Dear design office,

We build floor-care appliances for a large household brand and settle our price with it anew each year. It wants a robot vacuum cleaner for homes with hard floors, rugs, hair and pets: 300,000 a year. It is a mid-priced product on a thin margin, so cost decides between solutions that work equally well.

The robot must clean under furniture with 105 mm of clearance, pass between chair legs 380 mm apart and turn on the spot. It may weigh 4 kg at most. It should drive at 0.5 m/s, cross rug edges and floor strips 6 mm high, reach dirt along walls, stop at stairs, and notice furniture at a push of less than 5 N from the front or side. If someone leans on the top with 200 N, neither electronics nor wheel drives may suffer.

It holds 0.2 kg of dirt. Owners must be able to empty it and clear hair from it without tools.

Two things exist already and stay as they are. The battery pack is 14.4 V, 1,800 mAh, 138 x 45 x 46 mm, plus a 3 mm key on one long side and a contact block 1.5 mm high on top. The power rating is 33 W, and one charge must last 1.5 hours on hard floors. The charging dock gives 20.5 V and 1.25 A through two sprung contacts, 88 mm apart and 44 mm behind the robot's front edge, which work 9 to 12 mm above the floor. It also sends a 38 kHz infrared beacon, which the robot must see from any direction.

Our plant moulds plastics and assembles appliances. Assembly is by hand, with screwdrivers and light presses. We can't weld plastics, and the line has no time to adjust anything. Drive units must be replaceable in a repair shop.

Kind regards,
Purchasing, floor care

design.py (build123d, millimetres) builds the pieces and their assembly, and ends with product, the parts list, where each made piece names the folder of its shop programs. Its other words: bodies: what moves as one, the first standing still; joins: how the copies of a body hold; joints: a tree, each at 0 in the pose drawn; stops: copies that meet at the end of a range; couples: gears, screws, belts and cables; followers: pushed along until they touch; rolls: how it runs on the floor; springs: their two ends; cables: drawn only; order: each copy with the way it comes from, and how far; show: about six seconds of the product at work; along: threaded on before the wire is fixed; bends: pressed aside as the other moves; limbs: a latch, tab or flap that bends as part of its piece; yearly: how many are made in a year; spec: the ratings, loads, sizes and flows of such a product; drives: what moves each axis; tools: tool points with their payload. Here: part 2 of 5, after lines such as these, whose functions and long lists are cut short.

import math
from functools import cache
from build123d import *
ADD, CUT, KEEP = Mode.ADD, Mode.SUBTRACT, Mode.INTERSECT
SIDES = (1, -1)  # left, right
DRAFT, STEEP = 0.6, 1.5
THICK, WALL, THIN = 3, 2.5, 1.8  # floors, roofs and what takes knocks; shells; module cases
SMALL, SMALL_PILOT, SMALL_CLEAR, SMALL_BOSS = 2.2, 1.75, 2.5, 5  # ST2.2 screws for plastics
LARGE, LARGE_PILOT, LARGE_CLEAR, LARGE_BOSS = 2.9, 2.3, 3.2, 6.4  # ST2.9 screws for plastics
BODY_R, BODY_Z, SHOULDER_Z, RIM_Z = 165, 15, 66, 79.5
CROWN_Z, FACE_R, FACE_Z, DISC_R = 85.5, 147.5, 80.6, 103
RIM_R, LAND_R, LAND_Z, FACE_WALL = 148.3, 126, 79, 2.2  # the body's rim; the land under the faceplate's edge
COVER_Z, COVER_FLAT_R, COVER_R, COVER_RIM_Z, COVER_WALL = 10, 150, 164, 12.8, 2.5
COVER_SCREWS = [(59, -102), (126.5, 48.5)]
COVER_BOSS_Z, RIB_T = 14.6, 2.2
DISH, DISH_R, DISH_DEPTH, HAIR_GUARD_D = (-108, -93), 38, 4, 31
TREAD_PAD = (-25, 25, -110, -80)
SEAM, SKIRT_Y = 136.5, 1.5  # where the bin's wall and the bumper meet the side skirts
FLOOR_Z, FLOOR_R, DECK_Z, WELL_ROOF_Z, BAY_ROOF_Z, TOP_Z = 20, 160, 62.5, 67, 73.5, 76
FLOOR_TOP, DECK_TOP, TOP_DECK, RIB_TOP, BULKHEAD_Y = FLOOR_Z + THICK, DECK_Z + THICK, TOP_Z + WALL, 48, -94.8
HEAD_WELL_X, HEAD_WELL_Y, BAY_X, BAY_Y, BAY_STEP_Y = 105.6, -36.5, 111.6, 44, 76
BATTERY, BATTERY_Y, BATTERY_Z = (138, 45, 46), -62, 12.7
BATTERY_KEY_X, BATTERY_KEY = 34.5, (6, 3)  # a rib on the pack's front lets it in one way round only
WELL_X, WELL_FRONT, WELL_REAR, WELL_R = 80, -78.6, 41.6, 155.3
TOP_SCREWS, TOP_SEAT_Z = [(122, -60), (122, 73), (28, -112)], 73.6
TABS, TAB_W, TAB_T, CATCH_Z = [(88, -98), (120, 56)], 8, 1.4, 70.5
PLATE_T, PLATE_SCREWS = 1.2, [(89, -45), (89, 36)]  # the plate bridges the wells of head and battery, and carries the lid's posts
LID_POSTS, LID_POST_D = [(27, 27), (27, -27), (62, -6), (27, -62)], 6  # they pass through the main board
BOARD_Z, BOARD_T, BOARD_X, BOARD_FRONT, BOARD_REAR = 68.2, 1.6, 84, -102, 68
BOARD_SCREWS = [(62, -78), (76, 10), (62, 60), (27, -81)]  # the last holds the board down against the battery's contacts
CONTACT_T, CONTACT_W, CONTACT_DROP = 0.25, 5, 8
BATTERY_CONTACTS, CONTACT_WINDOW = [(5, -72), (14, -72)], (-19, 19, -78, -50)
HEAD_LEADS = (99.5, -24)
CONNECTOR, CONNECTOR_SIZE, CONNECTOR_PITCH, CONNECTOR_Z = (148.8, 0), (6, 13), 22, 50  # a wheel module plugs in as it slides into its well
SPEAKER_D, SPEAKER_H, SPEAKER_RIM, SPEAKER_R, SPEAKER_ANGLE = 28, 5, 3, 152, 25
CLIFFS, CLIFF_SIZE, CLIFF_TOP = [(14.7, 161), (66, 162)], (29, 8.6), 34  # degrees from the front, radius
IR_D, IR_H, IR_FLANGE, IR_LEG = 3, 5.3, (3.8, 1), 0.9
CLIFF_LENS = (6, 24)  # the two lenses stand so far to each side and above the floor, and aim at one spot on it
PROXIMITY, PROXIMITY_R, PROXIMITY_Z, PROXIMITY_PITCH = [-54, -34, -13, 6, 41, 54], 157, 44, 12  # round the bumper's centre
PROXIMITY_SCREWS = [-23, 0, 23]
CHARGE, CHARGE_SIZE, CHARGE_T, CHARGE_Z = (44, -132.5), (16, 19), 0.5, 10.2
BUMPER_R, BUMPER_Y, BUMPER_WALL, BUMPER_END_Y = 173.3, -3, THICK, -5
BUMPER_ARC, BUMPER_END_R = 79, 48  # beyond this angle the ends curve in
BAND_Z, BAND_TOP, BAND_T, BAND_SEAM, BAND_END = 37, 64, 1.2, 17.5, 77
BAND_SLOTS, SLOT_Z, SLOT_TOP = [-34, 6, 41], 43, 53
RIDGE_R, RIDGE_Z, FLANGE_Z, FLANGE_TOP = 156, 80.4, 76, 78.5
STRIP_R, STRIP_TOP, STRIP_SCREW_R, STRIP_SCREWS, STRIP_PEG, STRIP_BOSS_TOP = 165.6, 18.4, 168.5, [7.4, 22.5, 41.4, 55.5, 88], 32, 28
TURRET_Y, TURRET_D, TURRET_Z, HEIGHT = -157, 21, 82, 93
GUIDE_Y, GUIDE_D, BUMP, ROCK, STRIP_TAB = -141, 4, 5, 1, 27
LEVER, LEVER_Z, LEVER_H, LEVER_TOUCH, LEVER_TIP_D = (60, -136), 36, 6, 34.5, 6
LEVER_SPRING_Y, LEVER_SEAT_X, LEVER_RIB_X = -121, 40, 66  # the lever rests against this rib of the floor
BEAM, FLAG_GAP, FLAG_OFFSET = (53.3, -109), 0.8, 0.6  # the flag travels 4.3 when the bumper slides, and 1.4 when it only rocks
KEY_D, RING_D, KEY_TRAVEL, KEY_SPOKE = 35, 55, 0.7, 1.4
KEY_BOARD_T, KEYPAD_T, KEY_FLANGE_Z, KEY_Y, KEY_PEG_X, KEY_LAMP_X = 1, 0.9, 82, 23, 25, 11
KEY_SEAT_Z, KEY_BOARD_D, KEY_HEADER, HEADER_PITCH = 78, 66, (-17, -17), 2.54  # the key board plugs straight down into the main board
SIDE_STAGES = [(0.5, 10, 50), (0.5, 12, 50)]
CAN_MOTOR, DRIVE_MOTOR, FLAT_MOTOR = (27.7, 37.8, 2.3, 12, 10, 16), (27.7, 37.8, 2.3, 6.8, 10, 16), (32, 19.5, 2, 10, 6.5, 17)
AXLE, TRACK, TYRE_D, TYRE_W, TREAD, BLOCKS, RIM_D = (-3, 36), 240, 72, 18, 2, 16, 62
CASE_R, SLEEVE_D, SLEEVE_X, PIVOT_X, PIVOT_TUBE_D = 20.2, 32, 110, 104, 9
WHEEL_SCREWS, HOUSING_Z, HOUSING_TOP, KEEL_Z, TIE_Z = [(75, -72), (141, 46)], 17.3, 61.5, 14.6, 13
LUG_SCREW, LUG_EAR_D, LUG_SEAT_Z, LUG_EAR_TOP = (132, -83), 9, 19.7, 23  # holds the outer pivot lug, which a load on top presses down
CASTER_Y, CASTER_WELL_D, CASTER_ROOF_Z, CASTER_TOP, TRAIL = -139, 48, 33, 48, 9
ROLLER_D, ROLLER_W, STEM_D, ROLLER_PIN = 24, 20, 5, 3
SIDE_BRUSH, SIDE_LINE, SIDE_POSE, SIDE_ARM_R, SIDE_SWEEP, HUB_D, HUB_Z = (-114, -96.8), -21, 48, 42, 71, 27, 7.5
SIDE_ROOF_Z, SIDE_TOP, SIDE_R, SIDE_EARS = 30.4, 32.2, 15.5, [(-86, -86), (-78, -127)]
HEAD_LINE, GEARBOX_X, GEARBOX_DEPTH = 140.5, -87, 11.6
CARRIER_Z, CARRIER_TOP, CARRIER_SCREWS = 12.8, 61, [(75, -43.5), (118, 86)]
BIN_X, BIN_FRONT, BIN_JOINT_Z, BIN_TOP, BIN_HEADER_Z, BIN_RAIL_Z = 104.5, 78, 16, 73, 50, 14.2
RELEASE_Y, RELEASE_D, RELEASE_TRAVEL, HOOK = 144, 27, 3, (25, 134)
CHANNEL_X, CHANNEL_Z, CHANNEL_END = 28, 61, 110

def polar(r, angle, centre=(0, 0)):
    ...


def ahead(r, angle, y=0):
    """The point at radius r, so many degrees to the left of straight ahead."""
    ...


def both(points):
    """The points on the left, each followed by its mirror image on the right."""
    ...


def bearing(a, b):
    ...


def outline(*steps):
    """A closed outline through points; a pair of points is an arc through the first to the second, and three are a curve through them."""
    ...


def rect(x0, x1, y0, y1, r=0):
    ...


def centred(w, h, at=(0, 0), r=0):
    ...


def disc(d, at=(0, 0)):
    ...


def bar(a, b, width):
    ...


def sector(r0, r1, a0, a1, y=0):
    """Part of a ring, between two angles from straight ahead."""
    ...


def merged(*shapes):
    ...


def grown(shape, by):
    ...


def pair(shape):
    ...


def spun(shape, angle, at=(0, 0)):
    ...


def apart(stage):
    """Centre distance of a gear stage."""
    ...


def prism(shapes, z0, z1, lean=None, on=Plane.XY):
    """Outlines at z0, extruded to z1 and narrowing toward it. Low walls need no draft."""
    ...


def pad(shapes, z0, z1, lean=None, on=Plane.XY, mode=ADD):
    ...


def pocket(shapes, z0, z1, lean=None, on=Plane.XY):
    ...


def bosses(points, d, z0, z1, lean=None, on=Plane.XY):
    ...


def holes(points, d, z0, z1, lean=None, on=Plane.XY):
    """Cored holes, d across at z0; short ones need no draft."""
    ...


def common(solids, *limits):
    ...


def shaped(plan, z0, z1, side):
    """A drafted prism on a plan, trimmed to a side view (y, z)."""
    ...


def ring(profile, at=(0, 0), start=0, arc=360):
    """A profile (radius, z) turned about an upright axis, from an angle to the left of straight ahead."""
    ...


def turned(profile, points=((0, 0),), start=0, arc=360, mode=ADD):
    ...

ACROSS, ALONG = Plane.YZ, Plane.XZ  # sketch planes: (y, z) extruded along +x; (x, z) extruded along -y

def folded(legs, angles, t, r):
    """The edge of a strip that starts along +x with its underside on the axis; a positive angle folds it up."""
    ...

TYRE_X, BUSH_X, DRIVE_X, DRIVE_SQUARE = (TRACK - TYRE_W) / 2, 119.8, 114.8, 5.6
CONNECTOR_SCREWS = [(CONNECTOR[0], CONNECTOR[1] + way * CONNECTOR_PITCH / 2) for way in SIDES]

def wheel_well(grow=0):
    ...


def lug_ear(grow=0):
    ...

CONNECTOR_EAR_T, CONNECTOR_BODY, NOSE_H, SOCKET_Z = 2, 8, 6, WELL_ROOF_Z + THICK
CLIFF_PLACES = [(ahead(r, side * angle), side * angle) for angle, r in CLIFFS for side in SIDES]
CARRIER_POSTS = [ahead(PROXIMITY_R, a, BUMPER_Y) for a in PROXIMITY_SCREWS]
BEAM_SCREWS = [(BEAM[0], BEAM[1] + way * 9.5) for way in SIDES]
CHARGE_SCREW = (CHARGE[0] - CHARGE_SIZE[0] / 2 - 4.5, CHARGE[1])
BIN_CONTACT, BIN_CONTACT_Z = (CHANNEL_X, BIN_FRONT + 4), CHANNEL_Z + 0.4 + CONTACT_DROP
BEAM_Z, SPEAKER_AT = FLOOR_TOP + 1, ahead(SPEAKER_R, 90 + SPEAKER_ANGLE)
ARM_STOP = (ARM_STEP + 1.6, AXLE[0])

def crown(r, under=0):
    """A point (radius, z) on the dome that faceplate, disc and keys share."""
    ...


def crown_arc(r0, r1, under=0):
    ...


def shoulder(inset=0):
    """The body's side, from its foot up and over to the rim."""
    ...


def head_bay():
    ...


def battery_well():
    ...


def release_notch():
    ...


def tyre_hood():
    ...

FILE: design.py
def make_chassis():
    well, roof_top = wheel_well(), BAY_ROOF_Z + WALL
    with BuildPart() as chassis:
        # Floor, and the wells that open downward
        pad(disc(2 * FLOOR_R), FLOOR_Z, FLOOR_TOP)
        pad(merged(grown(head_bay(), THICK), grown(battery_well(), THICK), *pair(wheel_well(WALL))) & disc(2 * FLOOR_R - 1.6), FLOOR_Z, roof_top)
        pocket(rect(-BODY_R, BODY_R, -BODY_R, BAY_STEP_Y - WALL), roof_top, WELL_ROOF_Z + THICK)
        pocket(rect(-HEAD_WELL_X - 0.6, HEAD_WELL_X + 0.6, -BODY_R, BAY_STEP_Y - WALL - 0.2), roof_top, DECK_TOP)
        pocket(pair(rect(HEAD_WELL_X, BODY_R, BAY_Y + 0.4, BAY_STEP_Y - WALL - 0.2)), roof_top, DECK_TOP)
        pocket(sector(FACE_R - 0.2, BODY_R, 125, 235), roof_top, DECK_TOP)
        pad(pair(grown(tyre_hood(), WALL)), WELL_ROOF_Z + THICK, roof_top)
        pocket([head_bay(), battery_well(), *pair(well)], FLOOR_Z, DECK_Z)
        pocket(rect(-BAY_X + 0.5, BAY_X - 0.5, BAY_STEP_Y, BODY_R + 10), DECK_Z, BAY_ROOF_Z)
        pocket(pair(wheel_well(-0.6) & rect(HEAD_WELL_X + WALL + 0.6, BODY_R, -BODY_R, BODY_R)), DECK_Z, WELL_ROOF_Z)
        pocket(pair(tyre_hood()), WELL_ROOF_Z, BAY_ROOF_Z)
        pad(pair(centred(2.6, 12, ARM_STOP)), WELL_ROOF_Z, AXLE[1] + CASE_R - 2.7)  # these stand on the wheel arms
        pad(pair(centred(1.6, 36, (45, BATTERY_Y))), DECK_Z, BATTERY_Z + BATTERY[2] + 0.1)  # ribs over the battery
        pocket([rect(*CONTACT_WINDOW, 3), rect(GEARBOX_X - 14, GEARBOX_X + 44, -28, -2, 3)], DECK_Z, DECK_TOP)  # the second lets the brush motor rise
        pocket(centred(7, 16, HEAD_LEADS, 2), DECK_Z, DECK_TOP)  # passes the head's plug
        pocket(pair(grown(centred(*CONNECTOR_SIZE, CONNECTOR), 0.15)), WELL_ROOF_Z, SOCKET_Z)
        bosses(both(CONNECTOR_SCREWS), SMALL_BOSS, WELL_ROOF_Z, WELL_ROOF_Z - 3.8)
        holes(both(CONNECTOR_SCREWS), SMALL_PILOT, SOCKET_Z, WELL_ROOF_Z - 2.7)

        # Roof of the bin's bay
        pocket([release_notch(), *pair(rect(HOOK[0] - 3.5, HOOK[0] + 3.5, HOOK[1] - 4, HOOK[1] + 3.3))], BAY_ROOF_Z, roof_top)
        bosses(both([BIN_CONTACT]), SMALL_BOSS, BAY_ROOF_Z, BIN_CONTACT_Z)
        holes(both([BIN_CONTACT]), SMALL_PILOT, BIN_CONTACT_Z, roof_top)
        holes(both([(CHANNEL_X + 7, BAY_STEP_Y + 2.4)]), 3.4, BAY_ROOF_Z, roof_top)

        # Caster well, cliff sensor pockets and the side brush's opening
        caster = [(0, CASTER_Y)]
        bosses(caster, CASTER_WELL_D + 2 * WALL, FLOOR_Z, CASTER_ROOF_Z + WALL)
        holes(caster, CASTER_WELL_D, FLOOR_Z, CASTER_ROOF_Z)
        bosses(caster, STEM_D + 5, CASTER_ROOF_Z + WALL, CASTER_TOP)
        for end in (CASTER_ROOF_Z, CASTER_TOP):
            holes(caster, STEM_D + 0.4, end, (CASTER_ROOF_Z + CASTER_TOP) / 2)
        holes(caster, STEM_D + 1.4, CASTER_ROOF_Z, CASTER_ROOF_Z + 1.2, 30)  # closes the stem's grip ring
        nose = BUMPER_Y + BUMP - math.sqrt(bumper_r(FLOOR_Z, BUMPER_WALL + 0.02) ** 2 - 6**2)
        pad(pair(rect(4, 6, nose, CASTER_Y - CASTER_WELL_D / 2 - 0.5)), FLOOR_Z, CASTER_ROOF_Z + 1)  # the bumper stops on these
        pad([spun(centred(CLIFF_SIZE[0] + 3.4, CLIFF_SIZE[1] + 3.2, r=2), a, p) for p, a in CLIFF_PLACES], FLOOR_Z, CLIFF_TOP - 4)
        pocket([spun(centred(CLIFF_SIZE[0] + 0.12, CLIFF_SIZE[1] + 0.12, r=2), a, p) for p, a in CLIFF_PLACES], CLIFF_TOP - 4, FLOOR_Z)
        pocket(merged(grown(side_case(), 0.4), disc(2 * SIDE_R, polar(10, bearing((0, 0), SIDE_BRUSH), SIDE_BRUSH))), FLOOR_Z, FLOOR_TOP)

        # Bosses for what is screwed on from below
        from_below = both([*WHEEL_SCREWS, *CARRIER_SCREWS])
        bosses(from_below, LARGE_BOSS + 0.6, FLOOR_TOP, FLOOR_Z + 9.5)
        holes(from_below, LARGE_PILOT, FLOOR_Z, FLOOR_Z + 8.3)
        pad(pair(lug_ear(2.2) - wheel_well(1)), FLOOR_Z, LUG_EAR_TOP + WALL)
        pocket(pair(lug_ear(0.4)), FLOOR_Z, LUG_EAR_TOP, DRAFT)
        bosses(both([LUG_SCREW]), LARGE_BOSS + 0.6, LUG_EAR_TOP + WALL, LUG_EAR_TOP + 9.5)
        holes(both([LUG_SCREW]), LARGE_PILOT, LUG_EAR_TOP, LUG_EAR_TOP + 8.3)
        for end in (COVER_BOSS_Z, BEAM_Z):
            bosses(both(COVER_SCREWS), LARGE_BOSS + 0.6, FLOOR_Z, end)
        holes(both(COVER_SCREWS), LARGE_PILOT, COVER_BOSS_Z, BEAM_Z - 0.95)
        bosses([*SIDE_EARS, *both([CHARGE_SCREW])], SMALL_BOSS, FLOOR_TOP, FLOOR_Z + 8)
        holes([*SIDE_EARS, *both([CHARGE_SCREW])], SMALL_PILOT, FLOOR_Z, FLOOR_Z + 6.8)
        pad([centred(12, 1.6, (x, y + way * 6)) for x, y in both([CHARGE]) for way in SIDES], FLOOR_Z, CHARGE_Z + CHARGE_T)  # ribs behind the charging plates
        holes(both([(CHARGE_SCREW[0], CHARGE[1] + 6.5)]), 3.4, FLOOR_Z, FLOOR_TOP)

        # Bulkhead under the plate's front, and ribs and rims that stiffen the floor
        (post_x, post_y), (rear_x, rear_y), back = TOP_SCREWS[2], TOP_SCREWS[1], BATTERY_Y - BATTERY[1] / 2 - 2
        rib = lambda x, y0, y1: rect(x - RIB_T / 2, x + RIB_T / 2, y0, y1)
        pad(centred(2 * LEVER_RIB_X, WALL, (0, BULKHEAD_Y)), FLOOR_TOP, DECK_TOP)
        pad([*pair(rib(14, CASTER_Y + 21, back)), *pair(rib(post_x - 2, post_y + 3, back)), *pair(rib(LEVER_RIB_X, -128, back)), rib(86, -121, WELL_FRONT - 1.5), rib(106, -103, WELL_FRONT - 1.5)], FLOOR_TOP, RIB_TOP)
        pad([centred(2 * post_x - 7, RIB_T, (0, post_y + 2)), rect(LEVER_RIB_X, 108, -102, -102 + RIB_T), *pair(rect(BAY_X + 1, rear_x, rear_y - 1, rear_y + 1))], FLOOR_TOP, RIB_TOP - 1)
        pad([sector(147, 147 + WALL, 26.5, 40), *pair(sector(148, 148 + WALL, 9, 19))], FLOOR_TOP, LEVER_Z - LEVER_H / 2 - 1)
        pad(sector(146.8, 146.8 + THICK, 39.5, 57), FLOOR_TOP, RIB_TOP + 1)
        pad([sector(FLOOR_R - 3.6, FLOOR_R - 1.1, a0, a1) for a0, a1 in ((90 + SPEAKER_ANGLE + 7, 134.5), (-134.5, -106))], FLOOR_TOP, DECK_Z)

        # Posts on top: cover, plate, board, bump sensors, proximity carrier and speaker
        low, tall = both(TOP_SCREWS[:1]), both(TOP_SCREWS[1:])
        bosses(low, LARGE_BOSS, WELL_ROOF_Z + THICK, TOP_SEAT_Z)
        bosses(low, LARGE_BOSS, WELL_ROOF_Z, DECK_Z + 0.5)
        bosses(tall, 9.4, FLOOR_TOP, TOP_SEAT_Z)
        holes(tall, 5.6, FLOOR_Z, DECK_Z + 2)
        holes(low + tall, LARGE_PILOT, TOP_SEAT_Z, DECK_Z + 2)
        bosses(both(PLATE_SCREWS), SMALL_BOSS, DECK_Z, DECK_Z - 3.7)
        holes(both(PLATE_SCREWS), SMALL_PILOT, DECK_TOP, DECK_Z - 2.6)
        bosses(both(BOARD_SCREWS), SMALL_BOSS + 0.6, DECK_TOP, BOARD_Z)
        holes(both(BOARD_SCREWS), SMALL_PILOT, BOARD_Z, DECK_Z)
        bosses(both([LEVER]), 9, FLOOR_TOP, LEVER_Z - LEVER_H / 2 - 0.1)
        bosses(both([LEVER]), 5.5, LEVER_Z - LEVER_H / 2 - 0.1, LEVER_Z + LEVER_H / 2 + 0.2)
        holes(both([LEVER]), 5, FLOOR_Z, LEVER_Z - 6)
        holes(both([LEVER]), LARGE_PILOT, LEVER_Z + LEVER_H / 2 + 0.2, LEVER_Z - 6)
        pad(pair(rect(LEVER_SEAT_X - 2, LEVER_SEAT_X + 4, LEVER_SPRING_Y - 4, LEVER_SPRING_Y + 4) - rect(LEVER_SEAT_X + 0.15, LEVER_SEAT_X + 5, LEVER_SPRING_Y - 2.25, LEVER_SPRING_Y + 2.25)), FLOOR_TOP, LEVER_Z + 3.5)
        pad(pair(rect(LEVER_SEAT_X + 2.2, LEVER_SEAT_X + 3.7, LEVER_SPRING_Y - 3, LEVER_SPRING_Y + 3)), FLOOR_TOP, LEVER_Z - 2.35)  # the spring's cradle
        bosses(both(BEAM_SCREWS), SMALL_BOSS, FLOOR_TOP, BEAM_Z)
        bosses(both(BEAM_SCREWS), SMALL_BOSS, FLOOR_Z, FLOOR_Z - 2.5)
        holes(both(BEAM_SCREWS), SMALL_PILOT, BEAM_Z, FLOOR_Z - 1.4)
        bosses(CARRIER_POSTS[::2], SMALL_BOSS, FLOOR_Z, PROXIMITY_Z)
        bosses(CARRIER_POSTS[1:2], SMALL_BOSS, CASTER_ROOF_Z + WALL, PROXIMITY_Z)
        holes(CARRIER_POSTS, SMALL_PILOT, PROXIMITY_Z, CASTER_ROOF_Z + WALL)
        cradle = centred(SPEAKER_D + 3.8, 7.4, (0, -0.4)) - centred(SPEAKER_D, SPEAKER_RIM + 0.04, (0, -0.4)) - centred(SPEAKER_D - 7, 12)
        pad(spun(cradle, 90 + SPEAKER_ANGLE, SPEAKER_AT), FLOOR_TOP, FLOOR_TOP + SPEAKER_D * 0.7)
        holes([ahead(SPEAKER_R + way * 5.7, 90 + SPEAKER_ANGLE + a) for way in SIDES for a in (-3, -1, 1, 3)], 3, FLOOR_Z, FLOOR_TOP)  # let the sound out downward
    return chassis.part


PLATE, PLATE_R = (-95, 95, -104, 45), 8  # it ends 16 mm short of the radio's aerial
PLATE_VENTS, PLATE_BOSSES = [(x, 12) for x in (-45, 0, 45)], both([(x, y) for x, y in BOARD_SCREWS if y < PLATE[3]])


def make_deck_plate():
    with BuildPart() as plate:
        pad(rect(*PLATE, PLATE_R), 0, PLATE_T, 0)
        pocket(rect(*CONTACT_WINDOW, 3), 0, PLATE_T)
        holes(PLATE_BOSSES, SMALL_BOSS + 1, 0, PLATE_T)
        holes(both(PLATE_SCREWS), SMALL_CLEAR, 0, PLATE_T)
        holes(PLATE_VENTS, 10, 0, PLATE_T)
    return plate.part


def bin_plan():
    wing, far = ahead(BIN_X / math.sin(math.radians(SEAM)), SEAM), ahead(BODY_R + 15, SEAM)
    return outline((-BIN_X, BIN_FRONT), (BIN_X, BIN_FRONT), wing, far, (far[0], BODY_R + 15), (-far[0], BODY_R + 15), (-far[0], far[1]), (-wing[0], wing[1]))


def skirt_plan():
    """Where the top cover has its side skirts: behind the bumper and beside the bin."""
    return rect(BIN_X - 5, BODY_R + 5, SKIRT_Y, 122) - grown(bin_plan(), -0.15) - rect(0, BIN_X - 0.15, 0, BIN_FRONT + 1)


def tongue(clear=0):
    """The bumper's flange reaches in under the faceplate's front notch."""
    return outline((-38 - clear, -150), (38 + clear, -150), (15 + clear, -133 + clear), (-15 - clear, -133 + clear))


def top_deck(inset=0):
    r = FACE_R - 0.5 - inset
    return outline((r, 0), ((0, r), (-r, 0)), ((0, 10.5 - r), (r, 0))) - tongue(BUMP + 0.6 + inset)


KEY_HOLE_D, PLUG_WINDOWS = 12, [(1, 21, -126, -97), (-108, -82, -88, -66)]  # the plugs of turret and side brush are reached through these
TOP_RIBS = (63, 79, 95)  # radii
TOP_RIB_Z, SPRUE_PAD = crown(TOP_RIBS[-1] + 1, 2.1)[1], polar(TOP_RIBS[0], 75)


def make_top_cover():
    deck, ledge_top = top_deck(), FLANGE_Z - 0.3
    inner, front = top_deck(2), rect(-BODY_R, BODY_R, -BODY_R, -45)
    foot, top, bend = shoulder(THICK)
    lead_slots = pair(rect(CHANNEL_X + 4, CHANNEL_X + 10, BAY_STEP_Y - 9, BAY_STEP_Y + 5, 2))
    side = outline(*shoulder(), (RIM_R, RIM_Z), (RIM_R, TOP_DECK), (FACE_R - 3, TOP_DECK), (FACE_R - 3, TOP_Z), (RIM_R + 1, TOP_Z), bend[1], (bend[0], top), foot)
    with BuildPart() as cover:
        pad(deck - release_notch(), TOP_Z, TOP_DECK)
        pad((deck - inner) & front, TOP_Z, ledge_top - 2)
        pad((disc(2 * RIM_R) - inner) & front, ledge_top, ledge_top - 2)  # the bumper's flange slides on this ledge
        for way, plan in zip(SIDES, pair(skirt_plan())):
            add(common([ring(side, start=way * 115 - 30, arc=60)], *prism(plan, RIM_Z, BODY_Z)))
        pocket(bar((0, GUIDE_Y + 0.1), (0, GUIDE_Y + BUMP + 0.5), GUIDE_D + 0.3), ledge_top, ledge_top - 2)  # guides the bumper, and stops it in front
        bosses(both(TOP_SCREWS), 9.6, TOP_Z, TOP_SEAT_Z)
        holes(both(TOP_SCREWS), 6, TOP_DECK, TOP_SEAT_Z + THIN)
        holes(both(TOP_SCREWS), LARGE_CLEAR, TOP_SEAT_Z, TOP_DECK)
        for x, y in TABS:
            pad(pair(centred(2, TAB_W + 2, (x + TAB_T + 1.1, y))), TOP_Z, CATCH_Z)
            pocket(pair(rect(x - 1.2, x + TAB_T + 0.1, y - TAB_W / 2 - 0.3, y + TAB_W / 2 + 0.3)), TOP_DECK, ledge_top - 2, 0)
        holes([(0, 0)], KEY_BOARD_D + 0.8, TOP_DECK, KEY_SEAT_Z)
        bosses(both([(KEY_PEG_X, 0)]), 2.9, KEY_SEAT_Z, KEY_SEAT_Z + 1.8)  # pegs for key board and keypad
        bosses(both(LID_POSTS), LID_POST_D, TOP_Z, DECK_TOP + PLATE_T)  # a load on the lid goes past the board into the plate
        holes(both(LID_POSTS), LID_POST_D - 3.2, TOP_DECK, DECK_TOP + PLATE_T + THIN)
        pad([sector(r, r + 2, a0, a1) for r in (122, 131) for a0, a1 in ((18, 38), (-38, -18))], TOP_Z, TOP_Z - 6)  # ribs over the open front
        ribs = [disc(2 * r + THIN) - disc(2 * r - THIN) for r in TOP_RIBS] + [spun(rect(TOP_RIBS[0], TOP_RIBS[-1], -THIN / 2, THIN / 2), a) for a in range(15, 360, 30)]
        pad(merged(*ribs, disc(4.2, SPRUE_PAD)) - [grown(slot, 1) for slot in lead_slots] - [disc(LID_POST_D, p) for p in both(LID_POSTS[2:])], TOP_DECK, TOP_RIB_Z)  # ribs under the centre disc
        holes(both([(DISC_PEG_X, 0)]), 3.2, TOP_Z, TOP_DECK)
        holes([KEY_HEADER], KEY_HOLE_D, TOP_Z, TOP_DECK)
        pocket([rect(*window, 3) for window in PLUG_WINDOWS], TOP_Z, TOP_DECK)
        pocket(lead_slots, TOP_Z, TOP_DECK)  # the bin's leads cross here
    return cover.part


DISC_PEG_X, DISC_RIB_R = 70, 30.5


def make_faceplate():
    r0, edge = DISC_R + 0.4, FACE_R - 1
    profile = outline(crown(r0), crown_arc(r0, edge), ((FACE_R - 0.3, FACE_Z - 0.25), (FACE_R, FACE_Z - 0.9)), (FACE_R, LAND_Z), (LAND_R, LAND_Z - 0.4), crown(LAND_R - 5, FACE_WALL), crown_arc(LAND_R - 5, r0, FACE_WALL))
    notch = outline((-36, -150), (36, -150), (33, -143.7), ((23, -143.6), (14, -140.4)), ((0, -137.6), (-14, -140.4)), ((-23, -143.6), (-33, -143.7)))
    flare = outline((-30, 150), (-29, 144.6), ((-20.5, 143), (-16, 137.5)), (16, 137.5), ((20.5, 143), (29, 144.6)), (30, 150))
    with BuildPart() as plate:
        turned(profile)
        pocket([notch, merged(release_notch(), flare)], TOP_DECK, CROWN_Z, 0)
        pad(disc(2 * DISC_R + 17) - disc(2 * DISC_R + 14), LAND_Z + 3, TOP_DECK)  # stands on the top cover
        for x, y in TABS:
            hook = outline((x - 0.1, LAND_Z + 1), (x + 0.1, CATCH_Z - 2.6), (x + TAB_T - 0.3, CATCH_Z - 2.6), (x + TAB_T + 0.6, CATCH_Z - 0.5), (x + TAB_T + 0.6, CATCH_Z), (x + TAB_T, CATCH_Z), (x + TAB_T, LAND_Z + 1))
            pad(pair(hook), -y - TAB_W / 2, -y + TAB_W / 2, 0, ALONG)
    return plate.part


def ring_key(clear=0):
    """The plan of one of the two keys that make up the ring."""
    return (disc(RING_D + 2 * clear) - disc(KEY_D + 3.4 - 2 * clear)) & rect(-RING_D, RING_D, KEY_SPOKE / 2 + 0.2 - clear, RING_D)


def make_centre_disc():
    r0, r1 = KEY_D / 2 + 0.2, DISC_R - 0.8
    profile = outline(crown(r0), crown_arc(r0, r1), ((DISC_R - 0.25, crown(r1)[1] - 0.25), crown(DISC_R, 0.8)), (DISC_R, LAND_Z + 1.7), (DISC_R + 3, LAND_Z + 1.7), (DISC_R + 3, TOP_DECK), (DISC_R - 2, TOP_DECK), crown(DISC_R - 2.1, 2), crown_arc(DISC_R - 2.1, r0, 2))
    with BuildPart() as cap:
        turned(profile)
        pocket([spun(ring_key(0.2), a) for a in (0, 180)], KEY_FLANGE_Z, CROWN_Z, 0)
        pad(disc(2 * DISC_RIB_R + 3) - disc(2 * DISC_RIB_R), CROWN_Z - 1, KEY_SEAT_Z + KEY_BOARD_T + KEYPAD_T - 0.1)  # clamps the keypad
        pad([sector(DISC_PEG_X - 0.8, DISC_PEG_X + 0.8, a - 12, a + 12) for a in range(30, 360, 30) if a % 90], CROWN_Z - 2, TOP_DECK)  # stand between the top cover's ribs
        bosses(both([(DISC_PEG_X, 0)]), 3.1, CROWN_Z - 2, TOP_Z)
    return cap.part


KEY_STOP_Z = KEY_SEAT_Z + KEY_BOARD_T + KEYPAD_T + KEY_TRAVEL


def make_centre_key():
    r, flange = KEY_D / 2, crown(KEY_D / 2 + 1.2, 2.02)[1]
    with BuildPart() as key:
        turned(outline((0, CROWN_Z), crown_arc(0, r - 0.5), crown(r, 0.5), (r, flange), (r + 1.2, flange), (r + 1.2, KEY_FLANGE_Z), (r - 0.3, KEY_FLANGE_Z), (r - 0.35, KEY_STOP_Z), (r - 1.6, KEY_STOP_Z), (r - 1.7, CROWN_Z - THIN), (1.6, CROWN_Z - THIN), (1.5, KEY_FLANGE_Z), (0, KEY_FLANGE_Z)))
    return key.part


def make_ring_key():
    r0, r1 = KEY_D / 2 + 1.7, RING_D / 2
    with BuildPart() as key:
        add(common(prism(ring_key(), KEY_FLANGE_Z, CROWN_Z, 1), ring(outline((0, 0), (r1 + 1, 0), crown(r1 + 1), crown_arc(r1 + 1, 0)))))
        pad(merged(sector(r1 - 1, r1 + 1.8, 100, 260), *pair(rect(r0 + 1.5, r1 - 1.5, 0.15, 2))), KEY_FLANGE_Z, crown(r1 + 1.8, 2.02)[1], STEEP)  # flanges under the disc
        bosses([ahead(KEY_Y, a) for a in (110, 150, 210, 250)], 2.4, KEY_FLANGE_Z, KEY_STOP_Z)
    return key.part


KEY_PLACES = [(0, 0), (0, KEY_Y), (0, -KEY_Y)]
HEADER_PINS = [(x * HEADER_PITCH / 2, y * HEADER_PITCH) for y in (1, 0, -1) for x in SIDES]

def make_keypad():
    top = KEY_FLANGE_Z - KEY_SEAT_Z - KEY_BOARD_T + 0.15  # the domes are pressed by the keys
    with BuildPart() as keypad:
        pad(disc(KEY_BOARD_D), 0, KEYPAD_T)
        turned(outline((0, 0), (5.7, 0), (5.7, KEYPAD_T), (4.4, top - 0.7), (2, top - 0.6), (2, top), (0, top)), KEY_PLACES)
        turned(outline((0, 0), (4.9, 0), (4.9, 0.6), (3.8, 1.75), (0, 1.75)), KEY_PLACES, mode=CUT)
        pocket([*pair(centred(5, 8, (KEY_LAMP_X, 0), 1)), centred(5.4, 8, KEY_HEADER, 1)], 0, KEYPAD_T)  # over the lamps and the header's tails
        holes(both([(KEY_PEG_X, 0)]), 3, 0, KEYPAD_T)
    return keypad.part


def make_key_board():
    with BuildPart() as board:
        pad(disc(KEY_BOARD_D), 0, KEY_BOARD_T, 0)
        holes(both([(KEY_PEG_X, 0)]), 3, 0, KEY_BOARD_T)
        holes([polar(x, 0, polar(y, 90, KEY_HEADER)) for x, y in HEADER_PINS], 1, 0, KEY_BOARD_T)
    return board.part


HEADER_H, HEADER_PIN = 2.5, 0.64


def make_key_header():
    """Pin header, 2 x 3 at 2.54 mm, under z = 0 with its tails above."""
    with BuildPart() as header:
        pad(centred(2 * HEADER_PITCH, 3 * HEADER_PITCH), 0, -HEADER_H, 0)
        pad([centred(HEADER_PIN, HEADER_PIN, p) for p in HEADER_PINS], KEY_BOARD_T + 0.8, -HEADER_H - 4.5, 0)
    return header.part


def make_key_socket():
    top = KEY_SEAT_Z - HEADER_H - BOARD_Z - BOARD_T - 0.7
    with BuildPart() as socket:
        pad(centred(2 * HEADER_PITCH, 3 * HEADER_PITCH), 0, top, 0)
        pocket([centred(HEADER_PIN, HEADER_PIN, p) for p in HEADER_PINS], top, 0.5, 0)
    return socket.part


MASK_D, MASK_HOLE, MASK_LAMPS, FILM_T = 120, 68, [(x, 46) for x in (-14, 0, 14)], 0.25
SHIELD = (-80, 80, -96, 62)


def make_light_mask():
    with BuildPart() as mask:
        pad(disc(MASK_D) - disc(MASK_HOLE), 0, FILM_T)
        holes(MASK_LAMPS, 7, 0, FILM_T)
    return mask.part


def make_board_shield():
    with BuildPart() as shield:
        pad(rect(*SHIELD, 20), 0, FILM_T)
        holes([KEY_HEADER], KEY_HOLE_D, 0, FILM_T)
        holes(both(LID_POSTS), LID_POST_D + 1, 0, FILM_T)
    return shield.part


BOARD_OUTLINE = [(BOARD_X, BOARD_REAR), (-BOARD_X, BOARD_REAR), (-BOARD_X, -84), (-66, BOARD_FRONT), (66, BOARD_FRONT), (BOARD_X, -84)]


def make_main_board():
    with BuildPart() as board:
        pad(outline(*BOARD_OUTLINE), 0, BOARD_T, 0)
        holes(both(BOARD_SCREWS), 2.7, 0, BOARD_T)
        holes(both(LID_POSTS), LID_POST_D + 1, 0, BOARD_T)
        holes(both(BATTERY_CONTACTS), SMALL_CLEAR, 0, BOARD_T)
    return board.part


# Sockets on the main board: poles, place, and the angle from straight ahead at which the lead leaves
PLUG_MOUTH, PLUG_X, PLUG_Y = 6.5, BOARD_X - 5.5, BOARD_FRONT + 5.5
PLUGS = {
    "left wheel": (6, (PLUG_X, -60), 90), "right wheel": (6, (-PLUG_X, -60), -90), "head": (6, (PLUG_X, -24), 90),
    "front left cliff": (4, (43, PLUG_Y), 0), "front right cliff": (4, (-43, PLUG_Y), 0), "left cliff": (4, (PLUG_X, -42), 90), "right cliff": (4, (-PLUG_X, -42), -90),
    "left bump": (4, (58, PLUG_Y), 0), "right bump": (4, (-58, PLUG_Y), 0), "turret": (4, (11, PLUG_Y), 0), "proximity": (9, (-10, PLUG_Y), 0),
    "charge": (2, (PLUG_X, -77), 90), "side brush": (2, (-PLUG_X, -77), -90), "left drop": (2, (PLUG_X, 33), 90), "right drop": (2, (-PLUG_X, 33), -90),
    "speaker": (2, (PLUG_X, 48), 90), "fan": (2, (0, BOARD_REAR - 22), 180),
}


def make_plug(poles):
    """JST PH side-entry socket with its plug, 2 mm pitch; the lead leaves toward -y."""
    with BuildPart() as plug:
        pad(rect(-poles - 1.95, poles + 1.95, -4.4, 1.6), 0, 5.5, 0)
        pad(rect(-poles - 0.9, poles + 0.9, -PLUG_MOUTH, -4.4), 0.6, 5, 0)
        pocket(rect(-poles + 1.4, poles - 1.4, -4.4, -1), 5.5, 5, 0)  # the plug's key slides in here
    return plug.part


def make_battery():
    length, width, height = BATTERY
    with BuildPart() as pack:
        pad(centred(length, width, r=11), 0, height, 0)
        holes([(x * 23, way * (width / 2 + 2.5)) for x in range(-2, 3) for way in SIDES], 9, 0, height, 0)  # flutes of the sleeve
        fillet(pack.edges().group_by(Axis.Z)[0], 1)
        pad(centred(BATTERY_KEY[0], 2 * BATTERY_KEY[1], (BATTERY_KEY_X, -width / 2), 1), 10, height, 0)  # key
        pad(centred(36, 22, (0, 2), 3), height, BOARD_Z - CONTACT_DROP - BATTERY_Z, 0)  # terminal block with four pads
        pocket(pair(centred(26, 18, (length / 2 - 15, 0))), 0, 0.4)  # the two pull tabs lie here
    return pack.part


CONTACT_SLOPE, CONTACT_FREE, CONTACT_R, CONTACT_FOOT = 35, 7, 0.8, 3.5  # bent 7 degrees further than it sits, it presses with 1.5 N
CONTACT_BENDS = (-CONTACT_SLOPE, 2 * CONTACT_SLOPE)
CONTACT_LEGS = (2 * CONTACT_FOOT, (CONTACT_DROP + 0.2 - CONTACT_T - (2 * CONTACT_R + CONTACT_T) * (1 - math.cos(math.radians(CONTACT_SLOPE)))) / math.sin(math.radians(CONTACT_SLOPE)), 5)


def make_leaf_contact():
    """Its foot lies under z = 0 and its toe, drawn 0.2 into the pad that it presses, toward +y."""
    with BuildPart() as contact:
        pad(spun(folded(CONTACT_LEGS, CONTACT_BENDS, CONTACT_T, CONTACT_R), 0, (-CONTACT_FOOT, -CONTACT_T)), -CONTACT_W / 2, CONTACT_W / 2, 0, ACROSS)
        holes([(0, 0)], SMALL_CLEAR, 0, -CONTACT_T)
    return contact.part


CHARGE_R = 0.5
CHARGE_RISE = FLOOR_Z - CHARGE_Z - 2 * CHARGE_R - 2 * CHARGE_T
CHARGE_LEGS = (7.5, CHARGE_RISE, CHARGE_SIZE[0] - 2 * CHARGE_R - 2 * CHARGE_T, 4)
CHARGE_BENDS, CHARGE_HOLE = (-90, 90, 90), 3.5


def make_charging_plate():
    """Its origin is the screw's hole, on the face that lies against the chassis; the plate reaches toward +y."""
    with BuildPart() as plate:
        pad(spun(folded(CHARGE_LEGS, CHARGE_BENDS, CHARGE_T, CHARGE_R), 0, (-CHARGE_HOLE, -CHARGE_T)), -CHARGE_SIZE[1] / 2, CHARGE_SIZE[1] / 2, 0, ACROSS)
        holes([(0, 0)], SMALL_CLEAR, 0, -CHARGE_T)
    return plate.part


def cover_level(up=0):
    """All that lies under the bottom cover's lower face, or under a face so much higher; rim and dish are a fifth thinner."""
    cone = outline((0, 0), (COVER_R + 14, 0), (COVER_R + 14, 2 * COVER_RIM_Z - COVER_Z + 0.6 * up), (COVER_FLAT_R, COVER_Z + up), (0, COVER_Z + up))
    top, flat = COVER_Z + DISH_DEPTH + 0.8 * up, HUB_D / 2 + 7.5
    dish = outline((0, 0), (DISH_R + 2, 0), (DISH_R + 2, COVER_Z + up - 0.9), ((flat + 9, top - 1), (flat, top)), (0, top))
    return ring(cone).fuse(ring(dish, DISH))


def make_bottom_cover():
    x0, x1, y0, y1 = TREAD_PAD
    wheel = outline((TYRE_X - 2.4, -45.5), (143, -45.5), (146.5, -38), ((148.5, -10), (147, 18)), (142, 30), (140, 38), (TYRE_X - 2.4, 38))
    side_hole = merged(disc(HAIR_GUARD_D + 1, SIDE_BRUSH), bar(SIDE_BRUSH, polar(12, bearing((0, 0), SIDE_BRUSH), SIDE_BRUSH), 20))
    diamond = outline((-2.6, 0), (0, -3.9), (2.6, 0), (0, 3.9))
    diamonds = [spun(diamond, 0, (3.8 * i, (y0 + y1) / 2 + 5.3 * j)) for i in range(-5, 6) for j in range(-2, 3) if (i + j) % 2 == 0]
    arrow = outline((0, 0), (3.6, -2), (3.6, 2))
    with BuildPart() as cover:
        add(common([cover_level(COVER_WALL)], *prism(disc(2 * COVER_R), 0, FLOOR_Z, 0)))
        add(cover_level(), mode=CUT)
        pocket([merged(rect(-BIN_X - 0.5, BIN_X + 0.5, -39.5, BIN_FRONT + 5), grown(bin_plan(), 0.5)), *pair(wheel), disc(CASTER_WELL_D, (0, CASTER_Y)) & disc(2 * COVER_R - 4), side_hole], 0, FLOOR_Z, 0)
        pocket([centred(CHARGE_SIZE[0] + 1, CHARGE_SIZE[1] + 1, p) for p in both([CHARGE])], 0, FLOOR_Z, 0)
        pocket([centred(CHARGE_SIZE[0] + 3.6, CHARGE_SIZE[1] + 3.6, p) for p in both([CHARGE])], COVER_Z, COVER_Z + 1.1, 52)  # bevels round the charging plates
        pocket([centred(CHARGE_SIZE[0] + 2, 15, (x, y - 15)) for x, y in both([CHARGE])], COVER_Z, COVER_Z + 0.9)  # the dock's contacts run in here
        pocket([spun(rect(-CLIFF_SIZE[0] / 2 - 1, CLIFF_SIZE[0] / 2 + 1, -15, CLIFF_SIZE[1] / 2 + 1, 4), a, p) for p, a in CLIFF_PLACES], 0, FLOOR_Z, 0)
        bosses(both(COVER_SCREWS), 12, COVER_Z + COVER_WALL, COVER_BOSS_Z)
        holes(both(COVER_SCREWS), 8.6, COVER_Z, COVER_BOSS_Z - 1.6)
        holes(both(COVER_SCREWS), LARGE_CLEAR, COVER_Z, COVER_BOSS_Z)
        holes(both([(116, 64)]), 3.5, COVER_Z, COVER_Z + COVER_WALL)  # drain and sound holes
        pocket([*pair(spun(arrow, 0, (44.5, -102))), *pair(spun(arrow, 180, (115.5, 48.5)))], COVER_Z, COVER_Z + 0.3)  # arrows beside the screws
        pad(rect(x0, x1, y0, y1, 6), COVER_Z, COVER_Z - 0.9)  # tread pad
        pocket(diamonds, COVER_Z - 0.9, COVER_Z - 0.1)
        grid = [rect(-50, 50, y - 0.9, y + 0.9) for y in (-111.5, -100, -89)] + [rect(x - 0.9, x + 0.9, -112.4, -88.1) for x in range(-48, 49, 16)]
        grid += [rect(72, reach, y - 0.9, y + 0.9) for y, reach in ((-123, 88), (-111, 102), (-99, 113), (-87, 122))] + [rect(x - 0.9, x + 0.9, reach, -86.1) for x, reach in ((73, -131), (87, -122), (101, -110))]
        grid += [disc(CASTER_WELL_D + 4.4, (0, CASTER_Y)) - disc(CASTER_WELL_D + 0.4, (0, CASTER_Y)) - rect(-BODY_R, BODY_R, -BUMPER_R, -148), *pair(rect(25, 26.8, -130, -110.6)), sector(147, 148.8, 23, 56), sector(147, 148.8, -29, -23)]
        grid += [rib for y, reach in ((58, 136), (72, 129), (97, 120)) for rib in pair(rect(BAY_X + 2, reach, y - 0.9, y + 0.9))]
        pad(grid, COVER_Z + COVER_WALL, FLOOR_Z - 0.1)  # these ribs bear on the chassis when the belly meets a sill
        low = [rect(WELL_X + 2, HEAD_WELL_X - 1, y - 0.9, y + 0.9) for y in (-52, -44)]
        pad([*(rib for one_side in low for rib in pair(one_side)), *(rect(WELL_X + 2, 132, y - 0.9, y + 0.9) for y in (-76, -68, -60))], COVER_Z + COVER_WALL, HOUSING_Z - 0.2)  # and these on the wheel modules
        (x, y), beside = COVER_SCREWS[0], BATTERY[0] / 2 + 1.3
        knees = [(x + 6.3, y - 18), (x + 6.3, y), (beside, y + 18), (beside, BATTERY_Y + 12.5)]
        pad([rib for a, b in zip(knees, knees[1:]) for rib in pair(bar(a, b, 1.5))], COVER_Z + COVER_WALL - 0.2, FLOOR_Z - 0.1)  # carry the battery from the front screws
        pad([rib for way in SIDES for rib in pair(rect(beside - 12, beside - 2, BATTERY_Y + way * 11, BATTERY_Y + way * 13))], COVER_Z + COVER_WALL, BATTERY_Z)  # the battery lies on these
    return cover.part


# ---- Bumper and sensors

END_CENTRE = ahead(BUMPER_R - BUMPER_END_R, BUMPER_ARC, BUMPER_Y)


def on_bumper(r, angle):
    """A point on the bumper's left half, which follows its curved-in end."""
    return ahead(r, angle, BUMPER_Y) if angle <= BUMPER_ARC else polar(r - BUMPER_R + BUMPER_END_R, angle - 90, END_CENTRE)


BAND_END_Y = ahead(BUMPER_R - 1, BAND_END, BUMPER_Y)[1]
STRIP_POINTS, STRIP_PEGS = both([on_bumper(STRIP_SCREW_R, a) for a in STRIP_SCREWS]), both([on_bumper(STRIP_SCREW_R, STRIP_PEG)])
BEAMS_Z, APERTURE = PROXIMITY_Z + 2 + IR_D / 2, 8.6


def on_beam(r, angle, side):
    return polar(side * PROXIMITY_PITCH / 2, angle, ahead(r, angle, BUMPER_Y))


def round_bumper(profile):
    """A profile carried along the bumper's front arc and both its ends."""
    near = spun(profile, 0, (BUMPER_END_R - BUMPER_R, 0)).face()
    return [ring(profile, (0, BUMPER_Y), -BUMPER_ARC, 2 * BUMPER_ARC), ring(near, END_CENTRE, BUMPER_ARC, 50), ring(near, (-END_CENTRE[0], END_CENTRE[1]), -BUMPER_ARC - 50, 50)]


def bumper_r(z, inset=0):
    return BUMPER_R - inset - (z - BODY_Z) * math.tan(math.radians(DRAFT))


def band(clear=0):
    z0, z1 = BAND_Z + clear, BAND_TOP - clear
    out, back = (0, BAND_T) if clear else (-1, BAND_T + 0.1)  # the recess leaves room for adhesive
    return outline((bumper_r(z0, back), z0), (bumper_r(z0, out), z0), (bumper_r(z1, out), z1), (bumper_r(z1, back), z1))


def flange_edge():
    return disc(2 * FACE_R + 8, (0, 8)) - tongue()


def bumper_plan():
    return rect(-BUMPER_R - 5, BUMPER_R + 5, -BUMPER_R - 10, BUMPER_END_Y + 0.6)


def bumper_room():
    """All that lies within the middle of the bumper's wall."""
    r = BUMPER_R - 1
    return outline((126, 0), (r, 0), (r, SHOULDER_Z - 2), (167.7, 74), (RIDGE_R + 3, FLANGE_TOP - 1), (RIDGE_R + 3, HEIGHT), (126, HEIGHT))


def make_bumper():
    r0 = 128
    inner = lambda z: (bumper_r(z, BUMPER_WALL), z)
    profile = outline((BUMPER_R - 1.4, BODY_Z), (BUMPER_R, BODY_Z), (bumper_r(SHOULDER_Z), SHOULDER_Z), ((168.6, 75.6), (RIDGE_R + 2, RIDGE_Z)), (RIDGE_R, RIDGE_Z), (RIDGE_R - 1.2, FLANGE_TOP), (r0, FLANGE_TOP), (r0, FLANGE_Z + 0.7), (RIDGE_R - 2, FLANGE_Z), (RIDGE_R + 3, FLANGE_Z - 0.1), ((166.8, 72.6), inner(SHOULDER_Z - 1)), inner(STRIP_TOP), (BUMPER_R - 1.45, STRIP_TOP))
    turret = [(0, TURRET_Y)]
    with BuildPart() as bumper:
        add(round_bumper(profile))
        pad(bumper_plan(), RIDGE_Z + 1, BODY_Z - 1, mode=KEEP)
        pocket(flange_edge(), BODY_Z, HEIGHT, 0)
        turned(outline((0, 76.8), (13.6, 76.8), ((12.9, 80), (TURRET_D / 2 + 0.9, TURRET_Z)), (0, TURRET_Z)), turret)
        holes(turret, TURRET_D + 0.1, TURRET_Z, FLANGE_TOP + 0.5)
        holes(turret, 5.15, FLANGE_TOP + 0.5, FLANGE_Z - 1)  # the receiver's seat
        bosses([(0, GUIDE_Y)], GUIDE_D, FLANGE_TOP - 1, FLANGE_Z - 3.5, 0)
        add(common([ring(band(), (0, BUMPER_Y), -BUMPER_ARC, 2 * BUMPER_ARC)], *prism(rect(-200, 200, -200, BAND_END_Y), BODY_Z, HEIGHT, 0)), mode=CUT)
        for angle in PROXIMITY:  # two apertures behind the band, with an opaque web between them, drawn the way their side core leaves
            for x, y in (on_beam(BUMPER_R - BUMPER_WALL + 0.4, angle, side) for side in SIDES):
                if abs(angle) < 45:
                    pocket(centred(APERTURE * math.cos(math.radians(angle)), APERTURE, (x, BEAMS_Z), 2), -y - 8, -y + 10, 0, ALONG)
                else:
                    pocket(centred(APERTURE * math.sin(math.radians(abs(angle))), APERTURE, (y, BEAMS_Z), 2), x - 9, x + 9, 0, ACROSS)
        bosses(STRIP_PEGS, SMALL_BOSS - 0.6, STRIP_TOP, STRIP_BOSS_TOP)
        bosses(STRIP_PEGS, SMALL_CLEAR - 0.1, STRIP_TOP, BODY_Z + 0.7, 0)  # they locate the strip
        bosses(STRIP_POINTS[:-2], SMALL_BOSS, STRIP_TOP, STRIP_BOSS_TOP)
        add(common(prism([disc(SMALL_BOSS + 1.2, p) for p in STRIP_POINTS[-2:]], FLANGE_Z, STRIP_TOP), Compound(round_bumper(bumper_room())[1:])))  # the end bosses hang from the shoulder
        holes(STRIP_POINTS, SMALL_PILOT, STRIP_TOP, STRIP_BOSS_TOP - 1.4)
    return bumper.part


WINDOW_MIDDLE = (BAND_SEAM + BAND_END) / 2


def make_window(side):
    """The middle (0), left (1) or right (-1) pane of the band, drawn facing forward round the bumper's centre."""
    half = ((BAND_END - BAND_SEAM) / 2 if side else BAND_SEAM) - 0.15
    x, y = ahead(BUMPER_R, BAND_SLOTS[side + 1] - side * WINDOW_MIDDLE)
    with BuildPart() as window:
        turned(band(0.1), start=-half, arc=2 * half)
        pocket(rect(x - 0.7, x + 0.7, SLOT_Z, SLOT_TOP), -y - 4, -y + 2, 0, ALONG)  # light baffle
    return window.part


def make_bumper_strip():
    with BuildPart() as strip:
        add(round_bumper(rect(STRIP_R, BUMPER_R - 1.6, BODY_Z, STRIP_TOP)))
        pocket(rect(-BUMPER_R, BUMPER_R, BUMPER_END_Y - 0.2, BUMPER_R), BODY_Z, STRIP_TOP, 0)
        pocket([sector(FLOOR_R, STRIP_R + 2.6, a0, a1, BUMPER_Y) for a0, a1 in ((-53.6, -43.4), (9.4, 20.5), (-20.5, -9.4), (61, 73), (-73, -61))], BODY_Z, STRIP_TOP, 0)  # reliefs for side brush and cliff sensors
        for a in (STRIP_TAB, -STRIP_TAB):  # tabs under the chassis, for a robot that is picked up by its bumper
            pad(sector(FLOOR_R - 7, STRIP_R + 1, a - 2.5, a + 2.5, BUMPER_Y), BODY_Z, STRIP_TOP, 0)
            pad(sector(FLOOR_R - 7, FLOOR_R - 4, a - 2.5, a + 2.5, BUMPER_Y), STRIP_TOP, FLOOR_Z - 0.3)
        bosses(STRIP_POINTS + STRIP_PEGS, 6.3, BODY_Z, STRIP_TOP, 0)
        holes(STRIP_POINTS, 4.4, BODY_Z, BODY_Z + 2)
        holes(STRIP_PEGS, 4.4, BODY_Z, BODY_Z + 0.7)
        holes(STRIP_POINTS + STRIP_PEGS, SMALL_CLEAR, BODY_Z, STRIP_TOP)
    return strip.part


LENS_Z, LENS_TOP = FLANGE_TOP + 0.5, HEIGHT - 3.2


def make_turret_lens():
    r = TURRET_D / 2
    with BuildPart() as lens:  # its cone throws light from all round down on to the receiver
        turned(outline((r - 1.9, LENS_Z), (r, LENS_Z), (r - 0.13, LENS_TOP), (r - 2.6, LENS_TOP), (0, LENS_TOP - 3.8), (0, LENS_TOP - 5.8), (r - 2, LENS_TOP - 1.7)))
    return lens.part


def make_turret_cap():
    r = TURRET_D / 2
    with BuildPart() as cap:
        turned(outline((0, HEIGHT), (r - 0.6, HEIGHT), ((r - 0.18, HEIGHT - 0.18), (r, HEIGHT - 0.6)), (r, LENS_TOP), (r - 2.7, LENS_TOP), (r - 4, LENS_TOP - 0.7), (r - 5.2, LENS_TOP - 0.7), (r - 5.2, LENS_TOP), (0, LENS_TOP)))
    return cap.part


def make_receiver():
    with BuildPart() as receiver:  # T-1 3/4 case
        turned(outline((0, -1), (2.9, -1), (2.9, 0), (2.5, 0), (2.5, 5), ((1.77, 6.77), (0, 7.5))))
        pad(centred(3, 0.5), -1, -3.5, 0)  # leads
    return receiver.part


def make_ir_part():
    """Infrared emitter or phototransistor in a T-1 case, its lens on z = 0 and looking along +z."""
    r, (flange_d, flange_t) = IR_D / 2, IR_FLANGE
    with BuildPart() as part:
        turned(outline((0, -IR_H), (flange_d / 2, -IR_H), (flange_d / 2, flange_t - IR_H), (r, flange_t - IR_H), (r, -r), (polar(r, 45, (0, -r)), (0, 0))))
        pad(pair(centred(0.5, 0.5, (IR_LEG, 0))), -IR_H, -IR_H - 1.5, 0)  # leads
    return part.part


def ir_channel():
    """The plans of the tunnel and of the flange's groove for a T-1 part whose lens is at the origin, looking along -y."""
    return centred(IR_D + 0.01, 24), centred(IR_FLANGE[0] + 0.15, IR_FLANGE[1] + 0.15, (0, IR_H - IR_FLANGE[1] / 2))


CLIFF_Z, CLIFF_WALL, CLIFF_ARM_W = FLOOR_Z - 1.2, 1.3, 4
HOLDER_W, HOLDER_T, HOLDER_TOP, SEPTUM_W = CLIFF_SIZE[0] - 7.6, 5.8, CLIFF_TOP - 2.6, 2.4
CLIFF_AIM = 90 - bearing((0, 0), CLIFF_LENS)


def make_cliff_housing():
    """A clear cup, whose floor the holder's septum parts into two windows."""
    w, d = CLIFF_SIZE
    with BuildPart() as housing:
        pad(centred(w, d, r=2), CLIFF_TOP - 4, CLIFF_Z)
        pad(centred(w + 3, d, r=2), CLIFF_TOP - 4, HOLDER_TOP)  # lugs that stop on the pocket
        pocket(centred(HOLDER_W + 0.3, HOLDER_T + 0.2), HOLDER_TOP, CLIFF_Z + CLIFF_WALL)
        pocket(centred(SEPTUM_W + 0.1, HOLDER_T - 0.04), CLIFF_Z, CLIFF_Z + CLIFF_WALL)
        pocket(pair(rect(w / 2 - 2.5, w, -d, d) - rect(w / 2 - CLIFF_WALL, w + 1, -CLIFF_ARM_W / 2, CLIFF_ARM_W / 2)), CLIFF_Z, CLIFF_Z + 8)  # leaves a snap arm at each end
        barb = outline((w / 2 - 0.6, CLIFF_Z), (w / 2 - 0.15, CLIFF_Z), (w / 2 + 0.4, FLOOR_Z - 0.3), (w / 2 + 0.4, FLOOR_Z - 0.1), (w / 2 - 0.6, FLOOR_Z - 0.1))
        pad(pair(barb), 0.1 - CLIFF_ARM_W / 2, CLIFF_ARM_W / 2 - 0.1, 0, ALONG)
    return housing.part


def cliff_channels(side):
    """The emitter's channel opens to one face of the holder and the phototransistor's to the other, so that no light goes round."""
    plans = (spun(plan, -side * CLIFF_AIM, (side * CLIFF_LENS[0], CLIFF_LENS[1])) for plan in ir_channel())
    return [solid for plan, d in zip(plans, (IR_D, IR_FLANGE[0])) for solid in prism(plan, side * HOLDER_T / 2, -side * d / 2)]


def make_cliff_holder():
    """Opaque; drawn in its front view, with y above the floor."""
    foot = CLIFF_Z + CLIFF_WALL
    with BuildPart() as holder:
        for side in SIDES:
            pad(merged(rect(-HOLDER_W / 2, HOLDER_W / 2, foot, HOLDER_TOP), rect(-SEPTUM_W / 2, SEPTUM_W / 2, CLIFF_Z - 0.4, foot + 1)), 0, side * HOLDER_T / 2)
        for side in SIDES:
            add(cliff_channels(side), mode=CUT)
            pocket(outline((-2, foot + 1.6), (2, foot + 1.6), (3.8, HOLDER_TOP - 1.6), (-3.8, HOLDER_TOP - 1.6)), side * HOLDER_T / 2, side * 0.8)
    return holder.part


PROXIMITY_LENS_R = PROXIMITY_R + 2.2


def make_proximity_carrier():
    """Drawn round the bumper's centre."""
    tunnel, groove = ir_channel()
    at_lenses = lambda plan: [spun(plan, a, polar(side * PROXIMITY_PITCH / 2, a, ahead(PROXIMITY_LENS_R, a))) for a in PROXIMITY for side in SIDES]
    top = 2 + IR_D + 2
    with BuildPart() as carrier:
        pad(sector(PROXIMITY_R - 4.8, PROXIMITY_R + 5.8, -58, 58), 0, 2, STEEP)
        pad(at_lenses(rect(-3.1, 3.1, -3.3, IR_H + 1.2)), 2, top)
        pocket(at_lenses(tunnel), top, 2)
        pocket(at_lenses(groove), top, 2 - (IR_FLANGE[0] - IR_D) / 2)
        pad(sector(PROXIMITY_R + 3.2, PROXIMITY_R + 4.8, -51, 51) - [sector(PROXIMITY_R, BODY_R, a - 2.9, a + 2.9) for a in PROXIMITY], 2, 6, STEEP)  # stiffening rib
        holes([ahead(PROXIMITY_R, a) for a in PROXIMITY_SCREWS], SMALL_CLEAR, 0, 2)
    return carrier.part


LEVER_TIP = tuple(v - o for v, o in zip(ahead(bumper_r(LEVER_Z, BUMPER_WALL) - LEVER_TIP_D / 2 - 0.02, LEVER_TOUCH, BUMPER_Y), LEVER))
LEVER_W = 3.6


def make_bump_lever():
    """The same both ways up, so it serves either side."""
    flag = BEAM[1] - LEVER[1] + FLAG_OFFSET  # toward the rear of the sensor's slot, as it swings forward
    heel = LEVER_RIB_X - RIB_T / 2 + 0.1 - LEVER[0]  # stops on the rib, so that the other lever's spring can set a rocked bumper straight
    plan = merged(disc(9.5), bar((0, 0), LEVER_TIP, LEVER_W), disc(LEVER_TIP_D, LEVER_TIP), rect(-LEVER_W / 2, LEVER_W / 2, 0, flag + 0.5)) - disc(5.7) - disc(2.4, LEVER_TIP)
    with BuildPart() as lever:
        for way in SIDES:
            pad(plan, 0, way * LEVER_H / 2)
            pad(rect(BEAM[0] - LEVER[0] + FLAG_GAP, heel, flag - 0.8, flag + 0.8), 0, way * 8)  # cuts the beam in the first fifth of the bumper's stroke, or at a knock from the side
        bosses([(LEVER_SPRING_Y - LEVER[1], 0)], 3, 0, -LEVER_W / 2 - 2.5, 0, ACROSS)  # the spring's peg
    return lever.part


def make_interrupter():
    with BuildPart() as sensor:
        pad(bar((0, -9.5), (0, 9.5), 6), 0, 2)
        pad([rect(-3, 3, way * 2.2, way * 6.5) for way in SIDES], 2, 8.4, 0)
        holes([(0, -9.5), (0, 9.5)], SMALL_CLEAR, 0, 2)
    return sensor.part


def make_speaker():
    r = SPEAKER_D / 2
    with BuildPart() as speaker:  # 28 x 5, facing +z
        turned(outline((0, -SPEAKER_H), (6.75, -SPEAKER_H), (6.75, -SPEAKER_RIM), (r, -SPEAKER_RIM), (r, 0), (r - 2, 0), (r - 2, -0.6), (5, -2), ((2.5, -1.2), (0, -0.9))))
    return speaker.part


# ---- Caster

FORK_Z, FORK_TOP, CHEEK = 27, CASTER_ROOF_Z - 1, 2.6
ROLLER_AT, STEM_Z = (TRAIL, ROLLER_D / 2), 26.5


def make_caster_fork():
    half = ROLLER_W / 2 + 0.5
    side = outline((-19, FORK_Z), ((-15, 14.5), (-5, 8.5)), (TRAIL, 7.5), (polar(4.5, -45, ROLLER_AT), polar(4.5, -10, ROLLER_AT)), (17, FORK_Z))
    hood = outline((-17, FORK_Z + 2), (-17, FORK_Z), ((-13.4, 15.7), (-5.9, 11)), (-5.6, FORK_Z + 2))
    with BuildPart() as fork:
        pad(disc(CASTER_WELL_D - 2), FORK_Z, FORK_Z + 2)
        add(shaped(rect(-half - CHEEK, half + CHEEK, -20, 20), FORK_Z, 0, side))
        pocket(rect(-half - 0.1, half + 0.1, -3.8, 25), 7, FORK_Z)
        add(shaped(rect(-half, half, -20, 0), FORK_Z + 2, 0, hood), mode=CUT)
        bosses([(0, 0)], STEM_D + 4.6, FORK_Z + 2, FORK_TOP)
        bosses([(0, 0)], STEM_D + 3.6, FORK_Z, STEM_Z - 1.3)
        holes([(0, 0)], STEM_D - 0.06, FORK_TOP, STEM_Z, 0)
        holes([ROLLER_AT], ROLLER_PIN - 0.06, -half - 4, half + 4, 0, ACROSS)
    return fork.part


def make_caster_roller():
    r, half = ROLLER_D / 2, ROLLER_W / 2
    with BuildPart() as roller:
        turned(outline((1.7, -half), (3.6, -half), (3.75, -1), (r - 3.3, -1), (r - 3.1, -half), (r - 1.4, -half), ((r, 0), (r - 1.4, half)), (r - 3.1, half), (r - 3.3, 1), (3.75, 1), (3.6, half), (1.7, half), (1.6, 0)))
    return roller.part


STEM_TOP, STEM_LEAD, COLLAR_D, GRIP_WIRE = CASTER_TOP + 2.5, 0.5, 8, 0.6
GROOVE_D, GROOVE_Z = 4, (CASTER_TOP, CASTER_TOP + GRIP_WIRE + 0.1)


def make_caster_stem():
    with BuildPart() as stem:
        pad(disc(STEM_D), STEM_Z, STEM_TOP, 0)  # knurled under the collar
        chamfer(stem.edges().filter_by(GeomType.CIRCLE), STEM_LEAD)
        pad(disc(COLLAR_D), FORK_TOP, CASTER_ROOF_Z)
        pocket(disc(COLLAR_D) - disc(GROOVE_D), *GROOVE_Z)  # the grip ring sinks in here when the caster is pulled out
    return stem.part


def make_grip_ring():
    with BuildPart() as grip:
        turned(disc(GRIP_WIRE, (STEM_D / 2 + 0.15, 0)), arc=305)
    return grip.part


# ---- Side brush

SIDE_GEAR = polar(apart(SIDE_STAGES[1]), SIDE_LINE, SIDE_BRUSH)
SIDE_MOTOR = polar(apart(SIDE_STAGES[0]), SIDE_LINE, SIDE_GEAR)
SIDE_MOTOR_SCREWS = [polar(FLAT_MOTOR[5] / 2, SIDE_LINE + turn, SIDE_MOTOR) for turn in (-90, 90)]
SIDE_LID_SCREWS = [polar(13.2, SIDE_LINE + way * 42, SIDE_MOTOR) for way in SIDES]
